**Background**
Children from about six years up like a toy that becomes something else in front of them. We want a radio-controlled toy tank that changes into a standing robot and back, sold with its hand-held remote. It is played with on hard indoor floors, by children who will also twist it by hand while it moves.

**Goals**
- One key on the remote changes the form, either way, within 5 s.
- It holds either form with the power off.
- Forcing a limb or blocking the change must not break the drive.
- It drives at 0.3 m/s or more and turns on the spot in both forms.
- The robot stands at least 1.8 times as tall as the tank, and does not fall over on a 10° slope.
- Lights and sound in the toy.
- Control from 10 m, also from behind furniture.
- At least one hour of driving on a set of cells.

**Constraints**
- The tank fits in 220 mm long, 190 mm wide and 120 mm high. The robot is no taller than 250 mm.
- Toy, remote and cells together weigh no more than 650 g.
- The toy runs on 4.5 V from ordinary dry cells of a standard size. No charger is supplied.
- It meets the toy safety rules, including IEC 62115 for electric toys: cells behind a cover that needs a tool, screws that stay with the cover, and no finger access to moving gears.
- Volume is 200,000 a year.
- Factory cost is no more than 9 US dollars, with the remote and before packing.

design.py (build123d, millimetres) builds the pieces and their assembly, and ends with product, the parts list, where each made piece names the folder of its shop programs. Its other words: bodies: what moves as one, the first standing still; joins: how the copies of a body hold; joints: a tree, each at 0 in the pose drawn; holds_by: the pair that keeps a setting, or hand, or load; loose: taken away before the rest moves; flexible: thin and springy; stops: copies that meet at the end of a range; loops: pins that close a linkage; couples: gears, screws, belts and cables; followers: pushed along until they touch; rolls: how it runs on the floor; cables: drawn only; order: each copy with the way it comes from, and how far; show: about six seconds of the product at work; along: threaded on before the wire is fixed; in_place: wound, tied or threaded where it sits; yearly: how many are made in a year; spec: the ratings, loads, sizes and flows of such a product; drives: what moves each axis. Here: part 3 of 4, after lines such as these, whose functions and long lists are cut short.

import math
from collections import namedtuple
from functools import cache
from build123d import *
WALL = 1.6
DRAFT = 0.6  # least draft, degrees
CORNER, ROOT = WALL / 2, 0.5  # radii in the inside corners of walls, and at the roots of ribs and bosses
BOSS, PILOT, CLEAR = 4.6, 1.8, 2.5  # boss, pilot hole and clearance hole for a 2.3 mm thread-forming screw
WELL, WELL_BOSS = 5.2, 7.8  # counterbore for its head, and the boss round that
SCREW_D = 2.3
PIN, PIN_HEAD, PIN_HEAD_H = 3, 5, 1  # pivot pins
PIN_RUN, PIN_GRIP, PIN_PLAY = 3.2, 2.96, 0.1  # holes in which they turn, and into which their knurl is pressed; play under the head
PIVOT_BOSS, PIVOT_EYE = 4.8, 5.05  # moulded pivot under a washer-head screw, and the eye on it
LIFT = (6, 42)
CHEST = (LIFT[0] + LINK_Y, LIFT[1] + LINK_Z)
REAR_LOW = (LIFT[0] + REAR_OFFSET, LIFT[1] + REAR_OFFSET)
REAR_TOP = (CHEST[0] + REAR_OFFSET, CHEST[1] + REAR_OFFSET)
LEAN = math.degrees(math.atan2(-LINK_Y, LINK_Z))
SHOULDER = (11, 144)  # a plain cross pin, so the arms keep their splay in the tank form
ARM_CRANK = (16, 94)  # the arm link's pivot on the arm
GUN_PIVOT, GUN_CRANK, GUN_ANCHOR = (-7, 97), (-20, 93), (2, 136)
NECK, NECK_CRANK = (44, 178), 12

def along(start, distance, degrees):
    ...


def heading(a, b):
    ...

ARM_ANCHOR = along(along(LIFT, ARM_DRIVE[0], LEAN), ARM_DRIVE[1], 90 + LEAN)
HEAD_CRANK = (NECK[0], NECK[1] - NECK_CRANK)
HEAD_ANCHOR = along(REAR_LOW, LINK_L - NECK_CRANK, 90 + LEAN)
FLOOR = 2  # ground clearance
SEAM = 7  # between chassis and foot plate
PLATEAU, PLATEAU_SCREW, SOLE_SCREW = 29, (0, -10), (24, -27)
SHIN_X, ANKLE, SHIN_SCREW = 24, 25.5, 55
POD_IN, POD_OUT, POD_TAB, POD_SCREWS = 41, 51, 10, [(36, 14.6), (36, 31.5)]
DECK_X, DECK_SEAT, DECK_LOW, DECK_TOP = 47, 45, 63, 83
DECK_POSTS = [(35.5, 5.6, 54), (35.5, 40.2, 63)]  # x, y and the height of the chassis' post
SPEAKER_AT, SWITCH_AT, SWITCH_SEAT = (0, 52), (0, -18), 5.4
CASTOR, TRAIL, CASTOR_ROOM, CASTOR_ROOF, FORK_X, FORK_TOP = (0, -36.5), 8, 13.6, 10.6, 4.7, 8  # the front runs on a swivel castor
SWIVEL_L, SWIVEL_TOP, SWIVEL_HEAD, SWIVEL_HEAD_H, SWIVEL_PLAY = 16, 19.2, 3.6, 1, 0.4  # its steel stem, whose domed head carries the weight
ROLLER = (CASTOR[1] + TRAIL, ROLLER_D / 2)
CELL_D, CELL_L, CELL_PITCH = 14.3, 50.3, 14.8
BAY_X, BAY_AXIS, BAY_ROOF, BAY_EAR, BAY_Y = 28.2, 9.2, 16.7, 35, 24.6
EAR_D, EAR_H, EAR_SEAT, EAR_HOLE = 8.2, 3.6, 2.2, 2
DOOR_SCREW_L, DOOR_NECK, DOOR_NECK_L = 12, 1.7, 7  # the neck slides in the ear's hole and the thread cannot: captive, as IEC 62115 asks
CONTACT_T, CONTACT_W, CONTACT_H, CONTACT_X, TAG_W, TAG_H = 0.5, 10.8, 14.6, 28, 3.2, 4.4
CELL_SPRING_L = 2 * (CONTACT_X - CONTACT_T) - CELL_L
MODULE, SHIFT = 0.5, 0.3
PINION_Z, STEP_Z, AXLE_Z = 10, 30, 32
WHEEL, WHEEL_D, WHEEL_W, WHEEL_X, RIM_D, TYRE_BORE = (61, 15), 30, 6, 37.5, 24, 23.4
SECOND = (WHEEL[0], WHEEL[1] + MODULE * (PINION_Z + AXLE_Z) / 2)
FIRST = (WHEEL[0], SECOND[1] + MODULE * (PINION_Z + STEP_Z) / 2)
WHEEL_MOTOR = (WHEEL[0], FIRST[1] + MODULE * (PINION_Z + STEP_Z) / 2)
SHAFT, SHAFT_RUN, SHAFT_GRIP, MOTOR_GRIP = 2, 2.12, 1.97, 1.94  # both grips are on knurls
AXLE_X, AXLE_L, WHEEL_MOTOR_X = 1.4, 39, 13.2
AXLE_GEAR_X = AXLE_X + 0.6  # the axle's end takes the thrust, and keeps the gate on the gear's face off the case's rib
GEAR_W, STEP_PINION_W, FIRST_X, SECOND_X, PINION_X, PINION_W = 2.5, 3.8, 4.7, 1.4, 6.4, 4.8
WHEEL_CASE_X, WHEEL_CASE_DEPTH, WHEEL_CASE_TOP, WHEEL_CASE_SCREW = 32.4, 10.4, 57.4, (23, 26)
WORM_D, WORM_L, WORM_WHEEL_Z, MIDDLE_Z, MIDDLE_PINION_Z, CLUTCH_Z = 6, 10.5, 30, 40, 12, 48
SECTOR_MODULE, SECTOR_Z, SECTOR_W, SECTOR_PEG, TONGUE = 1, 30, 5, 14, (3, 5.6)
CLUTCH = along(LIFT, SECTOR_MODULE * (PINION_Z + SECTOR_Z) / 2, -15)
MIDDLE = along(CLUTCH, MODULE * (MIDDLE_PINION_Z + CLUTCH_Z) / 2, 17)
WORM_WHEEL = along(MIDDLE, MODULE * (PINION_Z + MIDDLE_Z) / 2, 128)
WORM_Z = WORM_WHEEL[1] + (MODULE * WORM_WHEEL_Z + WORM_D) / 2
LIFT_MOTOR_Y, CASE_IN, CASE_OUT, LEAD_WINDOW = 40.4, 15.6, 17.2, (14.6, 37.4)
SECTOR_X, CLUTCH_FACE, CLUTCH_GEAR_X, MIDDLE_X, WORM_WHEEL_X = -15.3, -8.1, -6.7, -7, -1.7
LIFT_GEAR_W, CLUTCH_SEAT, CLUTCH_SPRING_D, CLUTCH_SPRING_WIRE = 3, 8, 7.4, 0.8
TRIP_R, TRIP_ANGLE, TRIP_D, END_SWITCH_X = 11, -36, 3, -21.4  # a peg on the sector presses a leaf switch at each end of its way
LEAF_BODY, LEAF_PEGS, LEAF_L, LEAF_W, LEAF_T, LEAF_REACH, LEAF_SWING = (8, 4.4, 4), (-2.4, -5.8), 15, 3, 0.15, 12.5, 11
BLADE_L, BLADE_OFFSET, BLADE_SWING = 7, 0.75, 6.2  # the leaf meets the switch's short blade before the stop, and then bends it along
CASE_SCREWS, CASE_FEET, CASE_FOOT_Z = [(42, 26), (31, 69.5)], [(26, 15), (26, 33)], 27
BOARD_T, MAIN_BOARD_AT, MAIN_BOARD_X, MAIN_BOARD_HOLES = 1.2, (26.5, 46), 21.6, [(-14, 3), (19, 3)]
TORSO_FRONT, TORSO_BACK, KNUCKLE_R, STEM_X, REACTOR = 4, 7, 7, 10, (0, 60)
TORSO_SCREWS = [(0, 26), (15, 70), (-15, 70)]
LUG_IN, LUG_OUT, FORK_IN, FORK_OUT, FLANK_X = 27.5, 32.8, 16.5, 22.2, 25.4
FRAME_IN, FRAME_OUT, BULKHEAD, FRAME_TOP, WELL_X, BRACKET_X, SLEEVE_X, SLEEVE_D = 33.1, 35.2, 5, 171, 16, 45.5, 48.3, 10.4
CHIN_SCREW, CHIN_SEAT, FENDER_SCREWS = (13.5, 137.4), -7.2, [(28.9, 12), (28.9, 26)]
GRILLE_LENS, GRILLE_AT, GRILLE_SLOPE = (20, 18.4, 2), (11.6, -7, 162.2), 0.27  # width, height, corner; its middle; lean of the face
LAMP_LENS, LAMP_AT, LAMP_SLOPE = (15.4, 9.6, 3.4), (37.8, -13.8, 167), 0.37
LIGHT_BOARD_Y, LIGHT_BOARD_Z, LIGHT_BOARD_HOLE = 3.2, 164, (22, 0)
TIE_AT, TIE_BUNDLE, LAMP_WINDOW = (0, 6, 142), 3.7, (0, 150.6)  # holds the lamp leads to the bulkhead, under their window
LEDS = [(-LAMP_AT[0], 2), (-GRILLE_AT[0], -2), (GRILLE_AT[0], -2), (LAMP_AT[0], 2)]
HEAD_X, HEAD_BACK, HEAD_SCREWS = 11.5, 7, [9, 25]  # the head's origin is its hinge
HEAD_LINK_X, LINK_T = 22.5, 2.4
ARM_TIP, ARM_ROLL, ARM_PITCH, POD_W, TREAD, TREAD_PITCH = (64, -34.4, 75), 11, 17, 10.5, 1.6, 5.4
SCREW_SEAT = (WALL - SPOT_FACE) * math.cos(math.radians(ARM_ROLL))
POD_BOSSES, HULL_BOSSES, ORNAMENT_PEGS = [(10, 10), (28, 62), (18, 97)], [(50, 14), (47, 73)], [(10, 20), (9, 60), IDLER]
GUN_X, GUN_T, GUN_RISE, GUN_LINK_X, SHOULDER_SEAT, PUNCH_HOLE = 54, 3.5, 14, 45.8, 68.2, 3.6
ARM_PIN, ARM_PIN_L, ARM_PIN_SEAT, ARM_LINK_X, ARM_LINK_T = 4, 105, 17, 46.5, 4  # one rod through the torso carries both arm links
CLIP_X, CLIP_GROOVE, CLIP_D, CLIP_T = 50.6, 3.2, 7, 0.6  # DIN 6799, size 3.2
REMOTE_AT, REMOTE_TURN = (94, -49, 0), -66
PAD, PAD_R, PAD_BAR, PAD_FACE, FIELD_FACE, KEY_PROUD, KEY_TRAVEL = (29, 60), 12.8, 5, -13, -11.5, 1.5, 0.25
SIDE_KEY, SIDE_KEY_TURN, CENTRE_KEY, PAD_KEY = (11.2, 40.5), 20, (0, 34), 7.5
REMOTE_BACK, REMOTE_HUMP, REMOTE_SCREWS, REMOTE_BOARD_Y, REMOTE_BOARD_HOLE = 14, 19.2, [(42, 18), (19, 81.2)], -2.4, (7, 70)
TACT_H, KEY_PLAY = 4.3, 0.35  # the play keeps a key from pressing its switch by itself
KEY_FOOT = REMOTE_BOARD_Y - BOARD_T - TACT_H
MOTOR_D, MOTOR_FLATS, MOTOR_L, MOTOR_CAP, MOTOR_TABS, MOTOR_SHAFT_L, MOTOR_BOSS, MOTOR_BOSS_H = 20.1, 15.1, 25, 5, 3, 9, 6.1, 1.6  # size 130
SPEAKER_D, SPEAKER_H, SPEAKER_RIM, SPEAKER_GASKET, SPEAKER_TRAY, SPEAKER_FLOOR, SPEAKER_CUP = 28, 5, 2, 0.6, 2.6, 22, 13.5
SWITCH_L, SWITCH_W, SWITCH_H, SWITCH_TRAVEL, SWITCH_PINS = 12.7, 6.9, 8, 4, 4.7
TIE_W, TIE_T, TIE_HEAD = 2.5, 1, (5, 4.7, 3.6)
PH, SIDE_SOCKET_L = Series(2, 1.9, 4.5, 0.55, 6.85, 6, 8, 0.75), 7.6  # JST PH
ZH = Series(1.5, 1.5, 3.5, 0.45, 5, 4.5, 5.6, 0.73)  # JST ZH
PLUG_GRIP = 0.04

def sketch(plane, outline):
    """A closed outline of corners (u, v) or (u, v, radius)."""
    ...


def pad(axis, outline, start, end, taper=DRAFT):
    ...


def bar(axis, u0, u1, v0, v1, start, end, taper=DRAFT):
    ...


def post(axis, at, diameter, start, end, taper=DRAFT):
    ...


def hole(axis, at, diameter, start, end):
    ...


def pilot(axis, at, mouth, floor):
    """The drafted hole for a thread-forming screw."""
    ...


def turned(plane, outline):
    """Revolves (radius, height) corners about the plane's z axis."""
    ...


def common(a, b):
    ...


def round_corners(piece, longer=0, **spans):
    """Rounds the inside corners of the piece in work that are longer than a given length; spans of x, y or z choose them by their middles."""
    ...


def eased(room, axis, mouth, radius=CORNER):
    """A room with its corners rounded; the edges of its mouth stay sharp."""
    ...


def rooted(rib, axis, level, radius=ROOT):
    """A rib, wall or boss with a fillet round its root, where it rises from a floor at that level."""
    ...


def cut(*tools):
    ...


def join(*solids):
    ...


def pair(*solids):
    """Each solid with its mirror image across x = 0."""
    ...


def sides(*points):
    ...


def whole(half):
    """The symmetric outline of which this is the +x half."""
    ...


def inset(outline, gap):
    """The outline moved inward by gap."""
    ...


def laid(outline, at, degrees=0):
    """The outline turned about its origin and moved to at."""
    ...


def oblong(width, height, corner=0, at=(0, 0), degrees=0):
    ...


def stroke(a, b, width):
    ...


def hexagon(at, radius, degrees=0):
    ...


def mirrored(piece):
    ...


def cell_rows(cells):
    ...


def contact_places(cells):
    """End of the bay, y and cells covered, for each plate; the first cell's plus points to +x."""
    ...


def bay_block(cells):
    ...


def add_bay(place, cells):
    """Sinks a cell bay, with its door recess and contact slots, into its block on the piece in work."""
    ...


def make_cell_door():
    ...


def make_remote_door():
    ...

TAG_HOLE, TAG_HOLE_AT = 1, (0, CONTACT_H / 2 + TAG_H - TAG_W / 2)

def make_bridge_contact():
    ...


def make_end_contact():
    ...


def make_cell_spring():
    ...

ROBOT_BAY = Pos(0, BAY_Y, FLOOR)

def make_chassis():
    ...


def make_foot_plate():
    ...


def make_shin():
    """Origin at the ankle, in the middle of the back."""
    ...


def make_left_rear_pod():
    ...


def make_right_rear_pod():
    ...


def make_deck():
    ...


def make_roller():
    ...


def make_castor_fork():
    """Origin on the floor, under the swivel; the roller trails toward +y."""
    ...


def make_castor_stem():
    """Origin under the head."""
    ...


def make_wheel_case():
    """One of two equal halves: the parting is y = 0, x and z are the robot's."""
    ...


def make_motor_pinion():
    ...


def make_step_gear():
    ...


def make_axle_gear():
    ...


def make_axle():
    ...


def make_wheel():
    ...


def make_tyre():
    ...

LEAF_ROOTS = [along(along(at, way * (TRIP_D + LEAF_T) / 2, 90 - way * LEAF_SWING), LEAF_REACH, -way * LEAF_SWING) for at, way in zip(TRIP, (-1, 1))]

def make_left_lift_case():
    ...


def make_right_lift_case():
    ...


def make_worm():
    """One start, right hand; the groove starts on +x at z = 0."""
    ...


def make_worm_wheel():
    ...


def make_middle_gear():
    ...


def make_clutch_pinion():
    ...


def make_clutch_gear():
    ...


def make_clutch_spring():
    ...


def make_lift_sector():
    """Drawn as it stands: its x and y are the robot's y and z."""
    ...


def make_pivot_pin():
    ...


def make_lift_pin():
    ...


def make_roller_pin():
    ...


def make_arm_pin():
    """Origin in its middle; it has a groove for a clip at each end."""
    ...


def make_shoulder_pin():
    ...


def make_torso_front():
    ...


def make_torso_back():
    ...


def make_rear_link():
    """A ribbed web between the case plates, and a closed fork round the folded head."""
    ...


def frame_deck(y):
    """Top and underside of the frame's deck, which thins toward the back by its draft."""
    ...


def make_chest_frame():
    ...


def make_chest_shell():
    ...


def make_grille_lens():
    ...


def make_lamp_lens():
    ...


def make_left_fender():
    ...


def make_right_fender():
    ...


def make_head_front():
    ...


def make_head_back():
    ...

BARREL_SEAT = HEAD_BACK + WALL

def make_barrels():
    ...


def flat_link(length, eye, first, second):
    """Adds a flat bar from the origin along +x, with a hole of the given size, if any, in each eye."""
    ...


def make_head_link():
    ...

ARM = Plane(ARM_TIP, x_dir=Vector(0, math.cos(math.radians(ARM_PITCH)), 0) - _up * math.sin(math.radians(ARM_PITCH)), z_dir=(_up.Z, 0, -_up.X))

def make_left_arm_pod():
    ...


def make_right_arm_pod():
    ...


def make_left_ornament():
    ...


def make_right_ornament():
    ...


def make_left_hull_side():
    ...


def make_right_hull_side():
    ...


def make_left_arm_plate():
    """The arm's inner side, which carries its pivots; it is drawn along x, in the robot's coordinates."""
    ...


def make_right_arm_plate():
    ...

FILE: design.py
@cache
def make_left_gun():
    """Origin on its pivot, in the plane of its barrel."""
    aim = 180 - GUN_RISE
    shape = lambda outline: laid([(a, -b) for a, b in outline], (0, 0), aim)
    crank = (GUN_CRANK[0] - GUN_PIVOT[0], GUN_CRANK[1] - GUN_PIVOT[1])
    body = shape([(0, 4), (12, 4.6), (27, 5), (33, 2.6), (34, -3), (27, -5.4), (22, -6), (19, -12), (11, -11), (8, -4.6), (0, -4)])
    bore = Plane((0, 0, 0), x_dir=(1, 0, 0), z_dir=(0, *along((0, 0), 1, aim)))
    link = GUN_LINK_X - GUN_X
    with BuildPart() as gun:
        join(pad("x", body, 0, -GUN_T + 0.5, 3), post("x", (0, 0), 9.4, 0, -GUN_T), pad("x", shape([(23, 3.6), (31.6, 2.6), (32.4, -2), (25, -1.6)]), 0, 1.3, 10),
             turned(bore, [(0, 30), (2.1, 30), (2.1, 42.4), (3.1, 42.6), (3.1, 45.4), (1.7, 45.6), (1.6, 48.4), (0, 48.4)]),
             *[pad("x", shape(stroke((a, 1.6), (a + 8, 2), 1.2)), -2, -GUN_T, 0) for a in (7, 17)], pad("x", shape(stroke((20, -2.6), (31, -1.6), 1.2)), -2, -GUN_T, 0),
             post("x", crank, 7, 0, link + LINK_T + 0.1), hole("x", crank, PIVOT_BOSS, -1, link - 0.2))
        cut(hole("x", (0, 0), PIVOT_EYE, -5, 1), pilot("x", crank, link - 0.2, -1.4))
    return gun.part


def make_right_gun():
    return mirrored(make_left_gun())


def make_gun_link():
    length = math.dist(GUN_CRANK, GUN_ANCHOR)
    with BuildPart() as link:
        flat_link(length, (8, 5.4), PIVOT_EYE, 0)
        join(post("z", (length, 0), PIN + 0.05, LINK_T, LINK_T + 7.6), post("z", (length, 0), PIN - 0.11, LINK_T + 7.6, LINK_T + 8.6, 25))  # a peg with a lead-in
    return link.part


def make_arm_link():
    length = math.dist(ARM_CRANK, ARM_ANCHOR)
    end = ARM_LINK_X + ARM_LINK_T - FLANK_X - 0.2
    with BuildPart() as link:
        join(pad("z", oblong(length + 8, 8, 3.9, (length / 2, 0)), 0, ARM_LINK_T), post("z", (length, 0), 7.6, ARM_LINK_T, end))  # with the sleeve that turns on the arm pin
        cut(hole("z", (0, 0), PIVOT_EYE, 0, ARM_LINK_T), post("z", (length, 0), ARM_PIN + 0.12, 0, end, -DRAFT), post("z", (length, 0), ARM_PIN + 1.3, end, end - 1, 25))
    return link.part


# ================================================================ remote
STUB, GRIP_FACE, GRIP_ROUND = 87, -10, 6.5
REMOTE = whole([(7.6, 18), (26, 35.4), (43, 44), (48, 62), (38.6, 78), (33, 80), (27.4, STUB + 0.6)])
GRIP = [(21, 50, 7.5), (23.4, 12, 8), (34, 0, 8), (52, 0, 8), (59, 17, 8), (51, 50, 9)]
GRIP_LINES = [((33.4, 29.4), (44.4, 30.6)), ((44.6, 28.6), (44.8, 24.6)), ((47.6, 30), (50, 23.6)), ((49.6, 22.2), (48, 19)), ((48, 17.4), (49.4, 11)), ((30.6, 24.6), (37, 21.4)), ((42, 19.6), (45.6, 8)), ((29.6, 20), (37, 7.4))]
PAD_POD = [(9.5, 58.5), (18.5, 78.8), (39.6, 79.6), (50, 62), (41, 42.5), (19.5, 40.5)]
REMOTE_BAY = Location(Plane((0, REMOTE_HUMP, PAD[1]), x_dir=(1, 0, 0), z_dir=(0, -1, 0)))
SIDE_KEY_SHAPE = whole([(0.8, -8.4), (3.7, -4), (3.7, 5.6), (1.6, 8)])
CENTRE_KEY_SHAPE = whole([(2.6, -11.6), (2.9, 9), (1.8, 11.4)])
PAD_KEYS = [(-PAD[0], 90), (-PAD[0], 270), (PAD[0], 0), (PAD[0], 180)]  # the middle of a pad, and the way from it to the key


def bevelled(outline, straight, depth, gap, bevel=25):
    """A half of a housing along y: straight at first, then bevelled to its face; with a gap, the room in it."""
    face, way = inset(outline, gap), math.copysign(1, depth)
    return [pad("y", face, 0, straight), pad("y", inset(face, abs(straight) * math.tan(math.radians(DRAFT))), straight, depth - way * gap, bevel)]


def grips(depth, gap):
    """A half of each grip, well rounded; with a gap, the room in it."""
    grip = pad("y", inset(GRIP, gap), 0, depth - math.copysign(gap, depth), 1)
    return pair(grip.fillet(GRIP_ROUND - gap, grip.faces().sort_by(Axis.Y)[-(depth > 0)].edges()))


def pad_key_shape(grow, start, end, taper):
    """A segment of the pad's circle, about the key's own middle, pointing to +x."""
    return common(post("y", (-PAD_KEY, 0), 2 * (PAD_R + grow), start, end, taper), bar("y", PAD_BAR / 2 - PAD_KEY - grow, 20, -20, 20, start, end, taper))


def add_remote_shell(straight, depth):
    """Adds a half of the remote's body, still solid, with its half of the aerial stub."""
    join(*bevelled(REMOTE, straight, depth, 0),
         common(turned(Plane((0, 0, STUB)), [(0, 0), (4, 0), (4, 5, 1), (2.2, 5.2), (2.2, 11, 1.2), (0, 11)]), bar("y", -6, 6, STUB - 1, STUB + 12, 0, math.copysign(6, depth), 0)))


AERIAL_ROOM = [(0, -2), (2.4, -2), (2.4, 3.4), (0.9, 3.5), (0.9, 9.4), (0, 9.5)]


def make_remote_front():
    field = whole([(7.4, 18.3), (20.8, 31), (19, 44), (13, 70), (17, STUB)])
    centre = lambda gap: pad("y", inset(field, gap), -3, FIELD_FACE + gap, 4)
    with BuildPart() as front:
        add_remote_shell(-4, -9)
        join(centre(0), *grips(GRIP_FACE, 0), *pair(*bevelled(PAD_POD, -10.4, PAD_FACE, 0, 30)))
        join(pad("y", hexagon((0, 56.5), 7), FIELD_FACE + 0.5, FIELD_FACE - 1.4, 25),
             pad("y", [(0, 64.6), (7.6, 60.6), (8.6, 63), (0, 68), (-8.6, 63), (-7.6, 60.6)], FIELD_FACE + 0.5, FIELD_FACE - 1.1, 0),
             *pair(hole("y", (7.2, 78), 2.8, FIELD_FACE + 0.5, FIELD_FACE - 0.6), *[pad("y", laid([(0, z), (w, z - 1), (w + 0.6, z + 0.5), (0, z + 1.7), (-w - 0.6, z + 0.5), (-w, z - 1)], (7.2, 78)), FIELD_FACE + 0.5, FIELD_FACE - 0.6, 0) for z, w in ((3.4, 3), (6.6, 5))],
                   pad("y", [(0, 73), (3, 70.4), (6, 73), (6, 74.4), (3, 71.8), (0, 74.4)], FIELD_FACE + 0.5, FIELD_FACE - 0.6, 0), pad("y", [(18.6, 80.6), (27.6, 80.6), (25.4, 84.4), (18.6, 84.4)], -8.5, -9.7, 15),
                   pad("y", [(19.6, 74.4), (39, 74.4), (37.6, 77.4), (20.6, 76.8)], PAD_FACE + 0.5, PAD_FACE - 0.7, 15),
                   *[pad("y", stroke(a, b, 1), FIELD_FACE + 0.5, FIELD_FACE - 0.5, 0) for a, b in (((6.8, 54.2), (9.4, 54.2)), ((5, 31), (5.4, 23)), ((9.6, 68.2), (11.4, 78.6)))]))  # with bumpers and ribs
        cut(*bevelled(REMOTE, -4, -9, WALL), centre(WALL), bar("y", -22, 22, 46, 65, -3, FIELD_FACE + WALL), *grips(GRIP_FACE, WALL), *pair(*bevelled(PAD_POD, -10.4, PAD_FACE, WALL, 30)), turned(Plane((0, 0, STUB)), AERIAL_ROOM),
            *pair(*[pad("y", stroke(a, b, 1), GRIP_FACE + 0.4, -11, 0) for a, b in GRIP_LINES]))
        cut(*[Pos(x, 0, PAD[1]) * Rot(0, -turn, 0) * Pos(PAD_KEY, 0, 0) * pad_key_shape(0.2, PAD_FACE + WALL, PAD_FACE, 0) for x, turn in PAD_KEYS],
            *pair(pad("y", laid(inset(SIDE_KEY_SHAPE, -0.2), SIDE_KEY, SIDE_KEY_TURN), FIELD_FACE + WALL, FIELD_FACE, 0)), pad("y", laid(inset(CENTRE_KEY_SHAPE, -0.2), CENTRE_KEY), FIELD_FACE + WALL, FIELD_FACE, 0))
        join(*[post("y", at, BOSS, -8.8, 0) for at in sides(*REMOTE_SCREWS)], *[post("y", at, BOSS, FIELD_FACE + 1, REMOTE_BOARD_Y - BOARD_T) for at in sides(REMOTE_BOARD_HOLE)])
        cut(*[pilot("y", at, 0, -7.2) for at in sides(*REMOTE_SCREWS)], *[pilot("y", at, REMOTE_BOARD_Y - BOARD_T, -9.6) for at in sides(REMOTE_BOARD_HOLE)])
    return front.part


def make_remote_back():
    hump = whole([(33, 43), (43, 52), (43, 67), (33, 77)])
    (straight, bevel), floor, block = bevelled(REMOTE, 9, REMOTE_BACK, WALL), REMOTE_BACK - WALL, REMOTE_BAY * bay_block(2)
    with BuildPart() as back:
        add_remote_shell(9, REMOTE_BACK)
        join(pad("y", hump, 8, REMOTE_HUMP, 1), *grips(REMOTE_BACK, 0), *pair(pad("y", PAD_POD, 0, 6)))
        round_corners(back, longer=30, y=(REMOTE_BACK - 1, REMOTE_HUMP))
        cut(straight, bevel.fillet(CORNER, bevel.faces().sort_by(Axis.Y)[-1].edges()), *grips(REMOTE_BACK, WALL), *pair(eased(pad("y", inset(PAD_POD, WALL), 0, 6 - WALL), "y", 0)),
            turned(Plane((0, 0, STUB)), AERIAL_ROOM))
        join(block, rooted(block, "y", floor, CORNER))
        cut(*[eased(pocket, "y", 8) for pocket in pad("y", inset(hump, WALL), 8, REMOTE_HUMP - WALL, 1).cut(block).solids()])
        add_bay(REMOTE_BAY, 2)
        join(*[rooted(post("y", at, WELL_BOSS, REMOTE_BACK - 1, 0), "y", floor) for at in sides(*REMOTE_SCREWS)], *[post("y", at, 3, 1.5, REMOTE_BOARD_Y) for at in [(0, 47), *sides((24, 60))]])
        cut(*[post("y", at, WELL - 0.3, 2, REMOTE_BACK, -DRAFT) for at in sides(*REMOTE_SCREWS)], *[hole("y", at, CLEAR, 0, 3) for at in sides(*REMOTE_SCREWS)])
    return back.part


def add_key(shape, face, stem=2.4):
    """Adds a hollow key with a flange behind the housing's face and a stem on its switch."""
    seat, top = face + WALL + KEY_PLAY, face - KEY_PROUD
    join(shape(0, seat, top, 1), shape(0.9, seat + 1, seat, 0))
    cut(shape(-1.3, seat + 1, top + 1.4, 1))
    join(post("y", (0, 0), stem, top + 1, KEY_FOOT))


def make_pad_key():
    with BuildPart() as key:
        add_key(pad_key_shape, PAD_FACE)
        join(pad("y", [(-2.6, -7), (3.4, 0), (-2.6, 7)], PAD_FACE - 1, PAD_FACE - KEY_PROUD - 0.4, 0))  # arrow
    return key.part


def make_side_key():
    with BuildPart() as key:
        add_key(lambda grow, *span: pad("y", inset(SIDE_KEY_SHAPE, -grow), *span), FIELD_FACE)
    return key.part


def make_centre_key():
    with BuildPart() as key:
        add_key(lambda grow, *span: pad("y", inset(CENTRE_KEY_SHAPE, -grow), *span), FIELD_FACE, 3.6)
        join(pad("y", whole([(1.5, -9), (1.6, 1), (0.9, 2), (0.8, 7)]), FIELD_FACE - 1, FIELD_FACE - KEY_PROUD - 0.4, 0))
    return key.part


# ================================================================ boards
MAIN_BOARD_OUTLINE = [(-22.5, -14, 1), (22.5, -14, 1), (22.5, 26, 1), (2, 26, 1), (-1.5, 22, 1), (-1.5, 14, 1), (-15, 14, 1), (-15, 8.2, 1), (-22.5, 8.2, 1)]
# the sockets lie between and above the deck posts, so that each plug has a straight way in
PLUGS = {"left motor": (4.6, -10.2), "right motor": (5.4, 11.2), "lift motor": (18.4, 22.8), "speaker": (7.6, 22.8)}
# only the bridges' outputs share a plug: cells and switch have one of four poles, the end switches one of three, and the lamps a smaller series
POWER_PLUG, END_PLUG, HARNESS_PLUG = (-6.6, -10.2), (-2.8, 11.2), (-11, 11.2)
LAMP_PLUG, REMOTE_PLUG = (0, -0.6), (-37.6, 60)
MAIN_AERIAL, REMOTE_AERIAL = (-20.8, 4.8), (0, 72.6)
LIGHT_BOARD_OUTLINE = whole([(28, -7, 1), (30, -3.4, 1), (44, -3.4, 1), (44, 6.6, 1)])
REMOTE_BOARD_OUTLINE = whole([(6, 28, 1), (17.6, 36, 1), (22, 44.6, 1), (36, 47, 1), (42.4, 53, 1), (42.4, 67, 1), (35, 75, 1)])


def poles(count, at=(0, 0), degrees=0, series=PH):
    return laid([((k - (count - 1) / 2) * series.pitch, 0) for k in range(count)], at, degrees)


def bare_board(outline, holes, pins):
    with BuildPart() as board:
        extrude(sketch(Plane.XY, outline), BOARD_T, dir=(0, 0, 1))
        cut(*[hole("z", at, CLEAR, 0, BOARD_T) for at in holes], *[hole("z", at, PH.hole, 0, BOARD_T) for at in pins])
    return board.part


def make_main_board():
    with BuildPart() as board:
        add(bare_board(MAIN_BOARD_OUTLINE, MAIN_BOARD_HOLES, [*[pin for at in PLUGS.values() for pin in poles(2, at)], *poles(4, POWER_PLUG), *poles(3, END_PLUG)]))
        cut(*[hole("z", at, ZH.hole, 0, BOARD_T) for at in poles(2, HARNESS_PLUG, series=ZH)])
    return board.part


LED_PITCH, LED_HOLE = 2.54, 0.9


def make_light_board():
    with BuildPart() as board:
        add(bare_board(LIGHT_BOARD_OUTLINE, sides(LIGHT_BOARD_HOLE), poles(2, LAMP_PLUG)))
        cut(*[hole("z", (x + s * LED_PITCH / 2, y), LED_HOLE, 0, BOARD_T) for x, y in LEDS for s in (1, -1)])
    return board.part


def make_remote_board():
    return bare_board(REMOTE_BOARD_OUTLINE, sides(REMOTE_BOARD_HOLE), poles(2, REMOTE_PLUG, 90))


# ================================================================ bought parts
def tapping_screw(length, washer=0, neck=0):
    r = SCREW_D / 2
    shank = [(0.8, -length), (r, 0.6 - length), (r, -neck - 0.3), (DOOR_NECK / 2, -neck), (DOOR_NECK / 2, 0)] if neck else [(0.25, -length), (r, 1.84 - length), (r, 0)]
    head = [(washer / 2, 0), (washer / 2, 0.5), (2.2, 0.5), (2.1, 1.1), (1.45, 1.6), (0, 1.6)] if washer else [(2.2, 0), (2.2, 1.1), (1.45, 1.9), (0, 1.9)]
    with BuildPart() as screw:
        join(turned(Plane.XY, [(0, -length), *shank, *head]))
        cut(*[pad("z", oblong(2.4, 0.55, 0, (0, 0), a), 0.7, 2, 0) for a in (0, 90)])
    return screw.part


def make_dowel(diameter, length):
    with BuildPart() as dowel:
        Cylinder(diameter / 2, length, align=(Align.CENTER, Align.CENTER, Align.MIN))
        chamfer(dowel.edges().filter_by(GeomType.CIRCLE), diameter / 10)
    return dowel.part


def make_clip():
    with BuildPart() as clip:
        join(hole("z", (0, 0), CLIP_D, 0, CLIP_T))
        cut(hole("z", (0, 0), CLIP_GROOVE, 0, CLIP_T), pad("z", [(0, -1.35), (1.4, -1.35), (4, -2.2), (4, 2.2), (1.4, 1.35), (0, 1.35)], 0, CLIP_T, 0))
    return clip.part


def make_cell():
    r = CELL_D / 2
    with BuildPart() as cell:
        join(turned(Plane.XY, [(0, 0), (r - 0.4, 0), (r, 0.5), (r, CELL_L - 1.7), (r - 0.4, CELL_L - 1.2), (2.55, CELL_L - 1.2), (2.55, CELL_L), (0, CELL_L)]))
    return cell.part


def make_motor_can():
    can = lambda d, start, end: common(hole("z", (0, 0), d, start, end), pad("z", oblong(30, MOTOR_FLATS + d - MOTOR_D), start, end, 0))
    with BuildPart() as motor:
        join(can(MOTOR_D, 0, MOTOR_CAP - MOTOR_L))
        fillet(motor.faces().sort_by(Axis.Z)[-1].edges(), 0.9)
        join(can(MOTOR_D - 1, MOTOR_CAP - MOTOR_L, -MOTOR_L), hole("z", (0, 0), MOTOR_BOSS, -MOTOR_L - MOTOR_TABS / 2, MOTOR_BOSS_H),
             *pair(pad("z", oblong(0.4, 2, 0, (MOTOR_D * 0.33, 0)), -MOTOR_L, -MOTOR_L - MOTOR_TABS, 0)))
        cut(hole("z", (0, 0), SHAFT + 0.04, -MOTOR_BOSS_H - 1, MOTOR_BOSS_H))
    return motor.part


def make_motor_shaft():
    with BuildPart() as shaft:
        join(hole("z", (0, 0), SHAFT, -MOTOR_BOSS_H - 0.9, MOTOR_SHAFT_L))
        chamfer(shaft.edges().group_by(Axis.Z)[-1], 0.2)
    return shaft.part


def make_speaker():
    rim, floor, g = SPEAKER_D / 2, SPEAKER_FLOOR / 2, -SPEAKER_GASKET
    with BuildPart() as speaker:
        join(turned(Plane.XY, [(0, -0.8), (4.8, -2), (rim - SPEAKER_RIM - 0.8, g), (rim - SPEAKER_RIM, g), (rim - SPEAKER_RIM, 0), (rim, 0), (rim, g - 0.5), (rim - 2.3, g - 0.5),
                               (floor + 0.4, -SPEAKER_TRAY - 0.5), (SPEAKER_CUP / 2, -SPEAKER_TRAY - 0.5), (SPEAKER_CUP / 2, -SPEAKER_H, 0.5), (0, -SPEAKER_H)]),
             pad("z", oblong(5.2, 3.6, 0, (0, -8.9)), -SPEAKER_TRAY, -SPEAKER_TRAY - 1.1, 0))  # terminal board
    return speaker.part


def make_switch_body():
    with BuildPart() as body:
        join(pad("z", oblong(SWITCH_L - 0.4, SWITCH_W - 0.4), 0, 1, 0), pad("z", oblong(SWITCH_L, SWITCH_W), 0.8, SWITCH_H, 0),
             *[pad("z", oblong(1.2, 0.4, 0, (x, 0)), -3.2, 0.5, 0) for x in (-SWITCH_PINS, 0, SWITCH_PINS)])
        cut(pad("z", oblong(4.2 + SWITCH_TRAVEL, 3.2), SWITCH_H - 1, SWITCH_H, 0))
    return body.part


def make_switch_lever():
    with BuildPart() as lever:
        join(pad("z", oblong(4, 3, 0, (-SWITCH_TRAVEL / 2, 0)), SWITCH_H - 0.95, SWITCH_H + 4, 0))
    return lever.part


def make_leaf_switch():
    """Origin at the root of its leaf, which points along +x and is pressed toward +y, against the short blade."""
    length, height, thick = LEAF_BODY
    with BuildPart() as body:
        join(bar("z", -length, 0.6, -height / 2, height / 2, -thick / 2, thick / 2, 0),
             *[bar("z", -length - 3, 1 - length, y - LEAF_T / 2, y + LEAF_T / 2, -1, 1, 0) for y in (1.2, -1.2)])
        cut(*[pad("z", oblong(1.5, 0.45, 0, (0.25, y)), -LEAF_W / 2 - 0.05, LEAF_W / 2 + 0.05, 0) for y in (0, BLADE_OFFSET)], *[hole("z", (x, 0), 1.5, -thick, thick) for x in LEAF_PEGS])
    return body.part


def make_leaf(length):
    with BuildPart() as leaf:
        join(bar("z", -0.4, length, -LEAF_T / 2, LEAF_T / 2, -LEAF_W / 2, LEAF_W / 2, 0))
    return leaf.part


def plug_nose(count, series, grip=0):
    return pad("z", oblong(count * series.pitch + 0.8 + grip, series.thick - 1.1 + grip, 0, (0, -series.offset)), series.mated - series.plug, series.mated, 0)

def make_socket(count, series=PH):
    """Origin on the board, in the middle of its pins."""
    with BuildPart() as socket:
        join(pad("z", oblong(count * series.pitch + series.margin, series.thick, 0, (0, -series.offset)), 0, series.socket, 0),
             *[pad("z", oblong(0.5, 0.5, 0, at), -2.8, 0.5, 0) for at in poles(count, series=series)])
        cut(plug_nose(count, series))
    return socket.part


SIDE_ENTRY = Pos(0, PH.socket + 1.35 - SIDE_SOCKET_L, PH.thick / 2 + PH.offset + 0.15) * Rot(90, 0, 0)  # the place of the plug in a socket that lies flat


def make_side_socket():
    with BuildPart() as socket:
        join(bar("z", -2.95, 2.95, 1.35 - SIDE_SOCKET_L, 1.35, 0, PH.thick + 0.3, 0), *[pad("z", oblong(0.5, 0.5, 0, at), -2.8, 0.5, 0) for at in poles(2)])
        cut(SIDE_ENTRY * plug_nose(2, PH))
    return socket.part


def make_plug(count, series=PH):
    with BuildPart() as housing:
        join(plug_nose(count, series, PLUG_GRIP), pad("z", oblong(count * series.pitch + series.margin - 0.1, series.thick, 0, (0, -series.offset)), series.mated - 1, series.mated, 0))
    return housing.part


def make_tact_body():
    with BuildPart() as body:
        join(pad("z", oblong(6, 6), 0, 3.1, 0), pad("z", oblong(5.7, 5.7), 3.1, 3.5, 0), *[pad("z", oblong(9, 0.7, 0, (0, y)), 0, 0.3, 0) for y in (2.25, -2.25)])
        cut(hole("z", (0, 0), 3.7, 2.2, 3.5))
    return body.part


def make_tact_button():
    with BuildPart() as button:
        join(hole("z", (0, 0), 3.5, 2.7, TACT_H))
        chamfer(button.edges().group_by(Axis.Z)[-1], 0.15)
    return button.part


def make_cable_tie():
    r = TIE_BUNDLE / 2
    with BuildPart() as tie:
        with Locations((-r - TIE_T / 2, 0, -r - TIE_HEAD[2] / 2)):
            Box(*TIE_HEAD)
            fillet(tie.edges().filter_by(Axis.Z), TIE_HEAD[0] / 5)
            fillet(tie.faces().sort_by(Axis.Z)[0].edges(), TIE_T / 3)
            Box(TIE_T * 2, TIE_W + 0.6, TIE_HEAD[2], mode=Mode.SUBTRACT)
            Box(TIE_T, TIE_W, TIE_HEAD[2])  # the tail, cut flush
        with BuildSketch(Plane.XZ):
            for size, mode in ((r + TIE_T, Mode.ADD), (r, Mode.SUBTRACT)):
                Circle(size, mode=mode)
                Rectangle(size, size, align=Align.MAX, mode=mode)
        extrude(amount=TIE_W / 2, both=True)
    return tie.part


def make_led():
    with BuildPart() as led:
        join(turned(Plane.XY, [(0, 0), (1.9, 0), (1.9, 1), (1.5, 1), (1.5, 5.16, 1.45), (0, 5.16)]), *pair(pad("z", oblong(0.5, 0.5, 0, (LED_PITCH / 2, 0)), -4, 0.5, 0)))
    return led.part


# ================================================================ places
SIDES = {"left": 1, "right": -1}
X, Y, Z = (1, 0, 0), (0, 1, 0), (0, 0, 1)


def facing(origin, z_dir, x_dir=None):
    return Location(Plane(origin, x_dir=x_dir, z_dir=z_dir))


def across(x, at, way=1, degrees=0):
    """A place on the axis through (y, z): its z points along x, and its x lies at that angle from +y."""
    return facing((x, *at), (way, 0, 0), (0, *along((0, 0), 1, degrees)))


def meshed(at, count, tooth, mate, mate_count):
    """The angle of a tooth of the mate, from that of a tooth of the gear that it meshes with."""
    line = heading(at, mate)
    return line + 180 + (180 - count * (tooth - line)) / mate_count


def arm_place(side):
    flip = lambda v: Vector(side * v.X, v.Y, v.Z)
    return facing(flip(ARM.origin), flip(ARM.z_dir), flip(ARM.x_dir) * side)


def cell_places(bay, cells, back):
    """For each cell a place at its minus end, or back from there, looking toward its plus."""
    return [bay * facing((way * (CELL_SPRING_L - back + CONTACT_T - CONTACT_X), y, BAY_AXIS), (way, 0, 0)) for k, y in enumerate(cell_rows(cells)) for way in [(-1) ** k]]


def plate_places(bay, cells, covered):
    return [bay * facing((end * (CONTACT_X - CONTACT_T), y, BAY_ROOF - CONTACT_H / 2), (end, 0, 0), (0, end, 0)) for end, y, span in contact_places(cells) if span == covered]


SECOND_TOOTH = meshed(WHEEL, AXLE_Z, 0, SECOND, PINION_Z)
FIRST_TOOTH = meshed(SECOND, STEP_Z, SECOND_TOOTH, FIRST, PINION_Z)
PINION_TOOTH = meshed(FIRST, STEP_Z, FIRST_TOOTH, WHEEL_MOTOR, PINION_Z)
CLUTCH_TOOTH = meshed(LIFT, SECTOR_Z, 0, CLUTCH, PINION_Z)
MIDDLE_TOOTH = meshed(CLUTCH, CLUTCH_Z, CLUTCH_TOOTH, MIDDLE, MIDDLE_PINION_Z)
WORM_WHEEL_TOOTH = meshed(MIDDLE, MIDDLE_Z, MIDDLE_TOOTH, WORM_WHEEL, PINION_Z)
WORM_Y = LIFT_MOTOR_Y - MOTOR_BOSS_H - 0.4
WORM_TURN = (90 - WORM_WHEEL_TOOTH) * WORM_WHEEL_Z - 360 * (WORM_Y - WORM_WHEEL[0]) / (math.pi * MODULE)

TORSO_AT = Pos(0, *LIFT) * Rot(LEAN, 0, 0)
HEAD_AT = Pos(0, *NECK)
SHIN_AT = [Pos(side * SHIN_X, (ANKLE - FLOOR) * math.tan(math.radians(DRAFT)), ANKLE) * Rot(-DRAFT, 0, 0) for side in SIDES.values()]
WHEEL_CASE_AT = [Pos(0, WHEEL[0], 0) * Rot(0, 0, turn) for turn in (0, 180)]
MOTOR_AT = [*[across(side * WHEEL_MOTOR_X, WHEEL_MOTOR, -side, 90) for side in SIDES.values()], facing((0, LIFT_MOTOR_Y, WORM_Z), (0, -1, 0), X)]
SWITCH_PLACE = facing((*SWITCH_AT, SWITCH_SEAT + SWITCH_H), (0, 0, -1), (-1, 0, 0))  # its lever stands at "on"
SPEAKER_PLACE = Pos(*SPEAKER_AT, DECK_TOP - WALL - 1)
MAIN_BOARD_PLACE = across(MAIN_BOARD_X, MAIN_BOARD_AT)
LIGHT_BOARD_PLACE = facing((0, LIGHT_BOARD_Y, LIGHT_BOARD_Z), (0, -1, 0), X)
REMOTE_PLACE = Pos(*REMOTE_AT) * Rot(0, 0, REMOTE_TURN)
REMOTE_BOARD_PLACE = REMOTE_PLACE * facing((0, REMOTE_BOARD_Y, 0), (0, -1, 0), X)
SOCKET_AT = [*[MAIN_BOARD_PLACE * Pos(*at, BOARD_T) for at in PLUGS.values()], REMOTE_BOARD_PLACE * facing((*REMOTE_PLUG, 0), (0, 0, -1), Y)]
POWER_SOCKET_AT, END_SOCKET_AT, HARNESS_SOCKET_AT = [MAIN_BOARD_PLACE * Pos(*at, BOARD_T) for at in (POWER_PLUG, END_PLUG, HARNESS_PLUG)]
LAMP_SOCKET_AT = LIGHT_BOARD_PLACE * Pos(*LAMP_PLUG, BOARD_T)
PLUG_AT = dict(zip([*PLUGS, "remote", "light board"], [*SOCKET_AT, LAMP_SOCKET_AT * SIDE_ENTRY]))
LEAF_AT = [across(END_SWITCH_X, at, way, 180) for at, way in zip(LEAF_ROOTS, (1, -1))]
BLADE_AT = [place * Pos(0, BLADE_OFFSET, 0) for place in LEAF_AT]
BAYS = [(ROBOT_BAY, 3), (REMOTE_PLACE * REMOTE_BAY, 2)]
KEYS = [*[(along((x, PAD[1]), PAD_KEY, turn), turn) for x, turn in PAD_KEYS], *[((side * SIDE_KEY[0], SIDE_KEY[1]), side * SIDE_KEY_TURN) for side in SIDES.values()], (CENTRE_KEY, 0)]
KEY_AT = [REMOTE_PLACE * Pos(x, 0, z) * Rot(0, -turn, 0) for (x, z), turn in KEYS]
TACT_AT = [REMOTE_BOARD_PLACE * Pos(*at, BOARD_T) for at, _ in KEYS]
UP, DOWN, AHEAD, BEHIND = Rot(180, 0, 0), Rot(0, 0, 0), Rot(-90, 0, 0), Rot(90, 0, 0)  # the way a screw is driven

if __name__ == "__main__":
    short_screw, long_screw, washer_screw, door_screw = tapping_screw(6), tapping_screw(8), tapping_screw(6, 7), tapping_screw(DOOR_SCREW_L, 0, DOOR_NECK_L)
    pivot_pin, lift_pin, shoulder_pin = make_pivot_pin(), make_lift_pin(), make_shoulder_pin()
    shin, wheel_case, step_gear, axle_gear, pinion = make_shin(), make_wheel_case(), make_step_gear(), make_axle_gear(), make_motor_pinion()
    axle, wheel, tyre, motor_can, motor_shaft = make_axle(), make_wheel(), make_tyre(), make_motor_can(), make_motor_shaft()
    cell, cell_spring, end_contact, bridge_contact = make_cell(), make_cell_spring(), make_end_contact(), make_bridge_contact()
    grille_lens, lamp_lens, led, gun_link, arm_link = make_grille_lens(), make_lamp_lens(), make_led(), make_gun_link(), make_arm_link()
    pad_key, side_key, tact_body, tact_button = make_pad_key(), make_side_key(), make_tact_body(), make_tact_button()
    step_shaft, lift_shaft, clip = make_dowel(SHAFT, 26), make_dowel(SHAFT, 30), make_clip()
    socket, housing, leaf_switch, leaf, blade = make_socket(2), make_plug(2), make_leaf_switch(), make_leaf(LEAF_L), make_leaf(BLADE_L)
    both = list(SIDES.values())
    assembly = Compound(children=[
        Pos() * make_chassis(),  # Chassis-1
        Pos() * make_foot_plate(),  # Foot plate-1
        *[place * shin for place in SHIN_AT],  # Shin
        Pos() * make_left_rear_pod(),  # Left rear pod-1
        Pos() * make_right_rear_pod(),  # Right rear pod-1
        Pos() * make_deck(),  # Deck-1
        ROBOT_BAY * make_cell_door(),  # Cell door-1
        Pos(*CASTOR) * make_castor_fork(),  # Castor fork-1
        Pos(*CASTOR, SWIVEL_TOP) * make_castor_stem(),  # Castor stem-1
        across(0, ROLLER) * make_roller(),  # Roller-1
        across(FORK_X, ROLLER) * make_roller_pin(),  # Roller pin-1
        SWITCH_PLACE * make_switch_body(),  # Switch-1
        SWITCH_PLACE * make_switch_lever(),  # Switch lever-1
        SPEAKER_PLACE * make_speaker(),  # Speaker-1
        MAIN_BOARD_PLACE * make_main_board(),  # Main board-1
        *[place * socket for place in SOCKET_AT],  # Socket
        POWER_SOCKET_AT * make_socket(4),  # Power socket-1
        END_SOCKET_AT * make_socket(3),  # End socket-1
        HARNESS_SOCKET_AT * make_socket(2, ZH),  # Harness socket-1
        LAMP_SOCKET_AT * make_side_socket(),  # Lamp socket-1
        *[place * housing for place in PLUG_AT.values()],  # Plug
        POWER_SOCKET_AT * make_plug(4),  # Power plug-1
        END_SOCKET_AT * make_plug(3),  # End plug-1
        HARNESS_SOCKET_AT * make_plug(2, ZH),  # Harness plug-1
        *[place * cell for bay in BAYS for place in cell_places(*bay, 0)],  # Cell
        *[place * cell_spring for bay in BAYS for place in cell_places(*bay, CELL_SPRING_L)],  # Cell spring
        *[place * end_contact for bay in BAYS for place in plate_places(*bay, 1)],  # End contact
        *[place * bridge_contact for bay in BAYS for place in plate_places(*bay, 2)],  # Bridge contact
        *[place * motor_can for place in MOTOR_AT],  # Motor
        *[place * motor_shaft for place in MOTOR_AT],  # Motor shaft
        *[place * wheel_case for place in WHEEL_CASE_AT],  # Wheel case
        *[across(s * PINION_X, WHEEL_MOTOR, s, PINION_TOOTH) * pinion for s in both],  # Motor pinion
        *[across(s * x, at, s, tooth) * step_gear for x, at, tooth in ((FIRST_X, FIRST, FIRST_TOOTH), (SECOND_X, SECOND, SECOND_TOOTH)) for s in both],  # Step gear
        *[across(-13, at) * step_shaft for at in (FIRST, SECOND)],  # Step shaft
        *[across(s * AXLE_GEAR_X, WHEEL, s) * axle_gear for s in both],  # Axle gear
        *[across(s * AXLE_X, WHEEL, s) * axle for s in both],  # Axle
        *[across(s * WHEEL_X, WHEEL, s) * wheel for s in both],  # Wheel
        *[across(s * WHEEL_X, WHEEL, s) * tyre for s in both],  # Tyre
        Pos() * make_left_lift_case(),  # Left lift case-1
        Pos() * make_right_lift_case(),  # Right lift case-1
        facing((0, WORM_Y, WORM_Z), (0, -1, 0), (0, 0, -1)) * Rot(0, 0, WORM_TURN) * make_worm(),  # Worm-1
        across(WORM_WHEEL_X, WORM_WHEEL, 1, WORM_WHEEL_TOOTH) * make_worm_wheel(),  # Worm wheel-1
        across(MIDDLE_X, MIDDLE, 1, MIDDLE_TOOTH) * make_middle_gear(),  # Middle gear-1
        across(CLUTCH_GEAR_X, CLUTCH, 1, CLUTCH_TOOTH) * make_clutch_gear(),  # Clutch gear-1
        across(SECTOR_X, CLUTCH, 1, CLUTCH_TOOTH) * make_clutch_pinion(),  # Clutch pinion-1
        across(CLUTCH_GEAR_X + LIFT_GEAR_W, CLUTCH) * make_clutch_spring(),  # Clutch spring-1
        across(-18, CLUTCH) * make_dowel(PIN, 30),  # Clutch shaft-1
        *[across(-15, at) * lift_shaft for at in (WORM_WHEEL, MIDDLE)],  # Lift shaft
        across(SECTOR_X, LIFT) * make_lift_sector(),  # Lift sector-1
        *[across(-CASE_OUT, at, -1) * lift_pin for at in (LIFT, REAR_LOW)],  # Lift pin
        *[place * leaf_switch for place in LEAF_AT],  # End switch
        *[place * Rot(0, 0, pressed) * leaf for place, pressed in zip(LEAF_AT, (LEAF_SWING, 0))],  # End switch leaf
        *[place * Rot(0, 0, pressed) * blade for place, pressed in zip(BLADE_AT, (BLADE_SWING, 0))],  # End switch blade
        TORSO_AT * make_torso_front(),  # Torso front-1
        TORSO_AT * make_torso_back(),  # Torso back-1
        Pos(0, *REAR_LOW) * Rot(LEAN, 0, 0) * make_rear_link(),  # Rear link-1
        *[across(s * (FRAME_OUT + PIN_PLAY), at, s) * pivot_pin for at in (CHEST, REAR_TOP) for s in both],  # Chest pin
        Pos() * make_chest_frame(),  # Chest frame-1
        Pos() * make_chest_shell(),  # Chest shell-1
        Pos() * make_left_fender(),  # Left fender-1
        Pos() * make_right_fender(),  # Right fender-1
        *[Pos(*at) * grille_lens for at in sides(GRILLE_AT)],  # Grille lens
        *[Pos(*at) * lamp_lens for at in sides(LAMP_AT)],  # Lamp lens
        LIGHT_BOARD_PLACE * make_light_board(),  # Light board-1
        *[LIGHT_BOARD_PLACE * Pos(*at, BOARD_T) * led for at in LEDS[:2]],  # Green LED
        *[LIGHT_BOARD_PLACE * Pos(*at, BOARD_T) * led for at in LEDS[2:]],  # Red LED
        facing(TIE_AT, Y, X) * make_cable_tie(),  # Cable tie-1
        HEAD_AT * make_head_front(),  # Head front-1
        HEAD_AT * make_head_back(),  # Head back-1
        HEAD_AT * make_barrels(),  # Barrels-1
        *[across(s * (WELL_X + 2 + PIN_PLAY), NECK, s) * pivot_pin for s in both],  # Neck pin
        across(HEAD_LINK_X, HEAD_ANCHOR, 1, heading(HEAD_ANCHOR, HEAD_CRANK)) * make_head_link(),  # Head link-1
        *[across(HEAD_LINK_X + LINK_T + PIN_PLAY, at) * pivot_pin for at in (HEAD_ANCHOR, HEAD_CRANK)],  # Link pin
        Pos() * make_left_arm_plate(),  # Left arm plate-1
        Pos() * make_right_arm_plate(),  # Right arm plate-1
        arm_place(1) * make_left_arm_pod(),  # Left arm pod-1
        arm_place(-1) * make_right_arm_pod(),  # Right arm pod-1
        arm_place(1) * make_left_ornament(),  # Left ornament-1
        arm_place(-1) * make_right_ornament(),  # Right ornament-1
        arm_place(1) * make_left_hull_side(),  # Left hull side-1
        arm_place(-1) * make_right_hull_side(),  # Right hull side-1
        *[across(s * (SHOULDER_SEAT + PIN_PLAY), SHOULDER, s) * shoulder_pin for s in both],  # Shoulder pin
        Pos(GUN_X, *GUN_PIVOT) * make_left_gun(),  # Left gun-1
        Pos(-GUN_X, *GUN_PIVOT) * make_right_gun(),  # Right gun-1
        *[across(s * (GUN_LINK_X + LINK_T), GUN_CRANK, -s, heading(GUN_CRANK, GUN_ANCHOR)) * gun_link for s in both],  # Gun link
        *[across(s * (ARM_LINK_X + ARM_LINK_T), ARM_CRANK, -s, heading(ARM_CRANK, ARM_ANCHOR)) * arm_link for s in both],  # Arm link
        across(0, ARM_ANCHOR) * make_arm_pin(),  # Arm pin-1
        *[across(s * CLIP_X, ARM_ANCHOR, s, 90) * clip for s in both],  # Arm clip
        REMOTE_PLACE * make_remote_front(),  # Remote front-1
        REMOTE_PLACE * make_remote_back(),  # Remote back-1
        REMOTE_PLACE * REMOTE_BAY * make_remote_door(),  # Remote door-1
        REMOTE_BOARD_PLACE * make_remote_board(),  # Remote board-1
        *[place * pad_key for place in KEY_AT[:4]],  # Pad key
        *[place * side_key for place in KEY_AT[4:6]],  # Side key
        KEY_AT[6] * make_centre_key(),  # Centre key-1
        *[place * tact_body for place in TACT_AT],  # Key switch
        *[place * tact_button for place in TACT_AT],  # Key button
        *[Pos(x, y, z - 2) * UP * long_screw for x, y, z in sides(*DECK_POSTS)],  # Deck screw
        Pos(*PLATEAU_SCREW, PLATEAU - 2) * DOWN * long_screw,  # Foot screw-1
        *[Pos(*at, SEAM - 2) * UP * long_screw for at in sides(SOLE_SCREW)],  # Sole screw
        *[Pos(*at, POD_TAB + 2) * DOWN * long_screw for at in sides(*POD_SCREWS)],  # Pod screw
        *[place * Pos(0, 1.3, SHIN_SCREW - ANKLE) * AHEAD * long_screw for place in SHIN_AT],  # Shin screw
        *[Pos(*at, CASE_FOOT_Z + 2) * DOWN * long_screw for at in sides(*CASE_FEET)],  # Gearbox screw
        *[across(-2, at, -1) * long_screw for at in CASE_SCREWS],  # Lift case screw
        *[place * Pos(-WHEEL_CASE_SCREW[0], 2, WHEEL_CASE_SCREW[1]) * AHEAD * long_screw for place in WHEEL_CASE_AT],  # Wheel case screw
        MAIN_BOARD_PLACE * Pos(*MAIN_BOARD_HOLES[0], BOARD_T) * short_screw,  # Main board screw-1
        *[bay * Pos(BAY_EAR, 0, EAR_SEAT) * UP * door_screw for bay, _ in BAYS],  # Door screw
        *[TORSO_AT * Pos(x, TORSO_BACK, z) * AHEAD * long_screw for x, z in TORSO_SCREWS],  # Torso screw
        *[Pos(x, CHIN_SEAT, z) * BEHIND * long_screw for x, z in sides(CHIN_SCREW)],  # Chin screw
        *[LIGHT_BOARD_PLACE * Pos(*at, BOARD_T) * short_screw for at in sides(LIGHT_BOARD_HOLE)],  # Light board screw
        *[Pos(x, y, frame_deck(y)[1]) * UP * long_screw for x, y in sides(*FENDER_SCREWS)],  # Fender screw
        *[HEAD_AT * Pos(0, y, z) * AHEAD * long_screw for y, z in zip((BARREL_SEAT, 3), HEAD_SCREWS)],  # Head screw
        *[arm_place(s) * Pos(s * u, v, -POD_W - SCREW_SEAT) * UP * short_screw for s in both for u, v in POD_BOSSES + HULL_BOSSES],  # Arm screw
        *[across(s * (GUN_X - GUN_T - 0.2), GUN_PIVOT, -s) * washer_screw for s in both],  # Gun screw
        *[across(s * (x - 0.2), at, -s) * washer_screw for x, at in ((ARM_LINK_X, ARM_CRANK), (GUN_LINK_X, GUN_CRANK)) for s in both],  # Link screw
        *[REMOTE_PLACE * Pos(x, 2, z) * AHEAD * long_screw for x, z in sides(*REMOTE_SCREWS)],  # Remote screw
        *[REMOTE_PLACE * Pos(x, REMOTE_BOARD_Y, z) * AHEAD * short_screw for x, z in sides(REMOTE_BOARD_HOLE)],  # Remote board screw
    ])


# ================================================================ product
def copies(name, *numbers):
    return [f"{name}-{n}" for n in numbers]


def run(name, first, last):
    return copies(name, *range(first, last + 1))


def made(material, finish, *names, folder=None):
    return {name: {"folder": folder or name.lower().replace(" ", "_"), "material": material, "finish": finish} for name in names}


def handed(*names):
    return [f"{side.capitalize()} {name}" for name in names for side in SIDES]


def hinge(name, on, moves, at, x=0, **more):
    return {"name": name, "type": "hinge", "on": on, "moves": moves, "at": [x, *at], "axis": [1, 0, 0], **more}


def loop(first, second, at, x=0):
    return {"between": [first, second], "at": [x, *at], "axis": [1, 0, 0]}


def mesh(follows, drive, ratio, *between):
    return {"follows": follows, "drive": drive, "ratio": ratio, "between": list(between)}


def put(names, way=None, travel=40):
    names = [names] if isinstance(names, str) else list(names)
    return {"put": names, "from": list(way), "travel": travel} if way else {"put": names}


def spot(place, *at):
    return [round(v, 2) for v in (place * Pos(*at)).position]


def way_of(place, *way):
    return [round(v, 4) for v in (place * Pos(*way)).position - place.position]


def lead(colour, *points, d=1):
    """A lead through (body, point) pairs."""
    at = [Vector(*p) for _, p in points]
    ways = [((at[min(k + 1, len(at) - 1)] - p).normalized() if k < len(at) - 1 else Vector()) + ((p - at[k - 1]).normalized() if k else Vector()) for k, p in enumerate(at)]
    return {"d": d, "finish": f"{colour} plastic", "through": [[body, [round(v, 2) for v in p], [round(v, 3) for v in way.normalized()]] for (body, _), p, way in zip(points, at, ways)]}


def on_body(body, *points):
    return [(body, p) for p in points]


def plug(place, pole, count=2, body="base", series=PH):
    """The last two points of a lead that ends in a pole of a plug."""
    return on_body(body, *[spot(place, *poles(count, series=series)[pole], series.mated + h) for h in (1.6, 0)])


def motor_tab(number, pole):
    return spot(MOTOR_AT[number], (1 - 2 * pole) * MOTOR_D * 0.33, 0, -MOTOR_L - MOTOR_TABS)


def cell_tag(bay, number):
    return spot(plate_places(*BAYS[bay], 1)[number], *TAG_HOLE_AT, CONTACT_T / 2)


def leaf_tab(number, pole):
    """The last two points of a lead that ends on a tab of an end switch."""
    return on_body("base", *[spot(LEAF_AT[number], -LEAF_BODY[0] - reach, 1.2 - 2.4 * pole, 0) for reach in (4.4, 3)])


def leads(pole):
    """One of each pair of leads; the two lie side by side."""
    colour, gap, s = ("red", "black")[pole], 1.3 * pole, 1 - 2 * pole
    left_z, right_z, under = motor_tab(0, pole)[2], motor_tab(1, pole)[2], FLOOR + BAY_ROOF + WALL + 0.85
    in_torso = lambda *points: on_body("torso", *[spot(TORSO_AT, *p) for p in points])
    in_remote = lambda *points: on_body("remote", *[spot(REMOTE_PLACE, *p) for p in points])
    battery = [[(31, 36.5, 24), (32.6, 27, 29), (34, 21, 31.6)], [(-23, 11, 22), (-20.5, 17, under), *[(x, 21, under) for x in (-14, -5, 5, 14, 22)], (30, 21, 24.4), (36.4, 23.4, 29), (36, 23.4, 34)]][pole]
    cells = [[(-34, 0.4, 70), (-42, 1.4, 66), (-42, 2, 54), (-40, 3, 44), (-46, 4, 36), (-42, 5, 30), (-37, 8, 38), (-38, 10, 54)], [(-32, 0.4, 46), (-32, 2, 32), (-36, 4, 26), (-38, 6.6, 30), (-35, 9, 38), (-36, 11, 54), (-37, 10.4, 60)]][pole]
    return [lead(colour, *on_body("base", cell_tag(0, 1 - pole), *battery), *plug(POWER_SOCKET_AT, 2 + pole, 4), d=1.2),
            lead(colour, *on_body("base", spot(SWITCH_PLACE, -SWITCH_PINS * pole, 0, -3), (0.8 + 4.4 * pole, -14.6, 19), (4.6 + gap, -12.4, 19.6), (5 + gap, -7, 20.4), (6 + gap, -1, 22 + gap), (11, 4.4, 22 + gap), (24, 6, 23 + gap),
                                  (29, 9.6 + gap, 25.4), (33, 13 + gap, 27.6), (34.4, 16.4 + 2 * pole, 31.6)), *plug(POWER_SOCKET_AT, pole, 4), d=1.2),
            lead(colour, *on_body("base", motor_tab(0, pole), (43, 57, left_z), (42, 50.5, left_z), (37, 48, left_z), (29, 45, 45 - 2 * gap), (28.6, 37, 45 - 2 * gap), (34.6, 31 + 2 * gap, 40.6)), *plug(PLUG_AT["left motor"], pole)),
            lead(colour, *on_body("base", motor_tab(1, pole), (-43, 57, right_z), (-42, 50.5, right_z), (-37, 48, right_z), (-27, 45 - gap, 38 - 3 * gap), (-21 + gap, 41, 26), (-20.5 + gap, 33, 21.6),
                                  *[(x, 25.7 + gap, under) for x in (-14, -5, 5, 14, 22)], (30, 25.7 + gap, 23), (38.4, 26 + gap, 30), (38.4, 27.4 + gap, 46), (36, 30.6 + 2 * pole, 55)), *plug(PLUG_AT["right motor"], pole)),
            lead(colour, *on_body("base", motor_tab(2, pole), (s * 6.6 + 4, 71 + gap, WORM_Z), (22, 71 + gap, WORM_Z), (29 + gap, 62, WORM_Z + 2), (34.6 + gap, 50, 67 + gap)), *plug(PLUG_AT["lift motor"], pole)),
            lead(colour, *on_body("base", spot(SPEAKER_PLACE, s * 1.6, -8.9, -SPEAKER_TRAY - 1.1), *[(x, y, z + 0.9 * pole) for x, y, z in SPEAKER_LOOP], (34.6, 31.4 + gap, 71.6 + gap)), *plug(PLUG_AT["speaker"], pole), d=0.8),
            lead(colour, *plug(PLUG_AT["light board"], pole, body="chest")[::-1],
                 *on_body("chest", (gap - 0.65, 2.6, LAMP_WINDOW[1]), (gap - 0.65, 7, LAMP_WINDOW[1] - 1), *[(0.9 * pole - 0.45, 7.3, TIE_AT[2] + z) for z in (3, 0, -2.4)], (gap - 0.65, 9, 135)),
                 *in_torso(*[(x + gap, y, z) for x, y, z in ((-0.65, 1.8, 87), (-0.65, 1.8, 78), (3.6, -1, 52), (3.6, -1, 42), (4, 1.6, 23), (3.4, 3, 7), (4, 3.8, 0))], *[(x, 0.7 + 0.9 * pole, -4.5) for x in (8, 10.8)]),
                 *on_body("base", *[(x, LEAD_WINDOW[0] - 1.6 + gap, LEAD_WINDOW[1] + 1) for x in (14.4, 17.4)], (19, 13.6 + 2 * gap, 43), (19, 17 + gap, 50), (19, 19 + gap, 58), (22.4, 20 + gap, 61.6), (30, 20 + gap, 61.6), (34, 16.6 + gap, 59)),
                 *plug(HARNESS_SOCKET_AT, pole, series=ZH), d=0.8),
            lead(colour, *on_body("remote", cell_tag(1, 1 - pole)), *in_remote(*cells), *plug(PLUG_AT["remote"], pole, body="remote"), d=0.8)]


SPEAKER_LOOP = [(-8, 42.6, 73.6), (-26, 43, 72.6), (-36, 47, 72.6), (-28, 52.6, 72.6), (-8, 58, 72), (8, 58, 72), (17, 47, 72.6), (23, 38, 74.2), (30, 33, 74.2)]  # lets the deck lie behind the base while it is plugged in
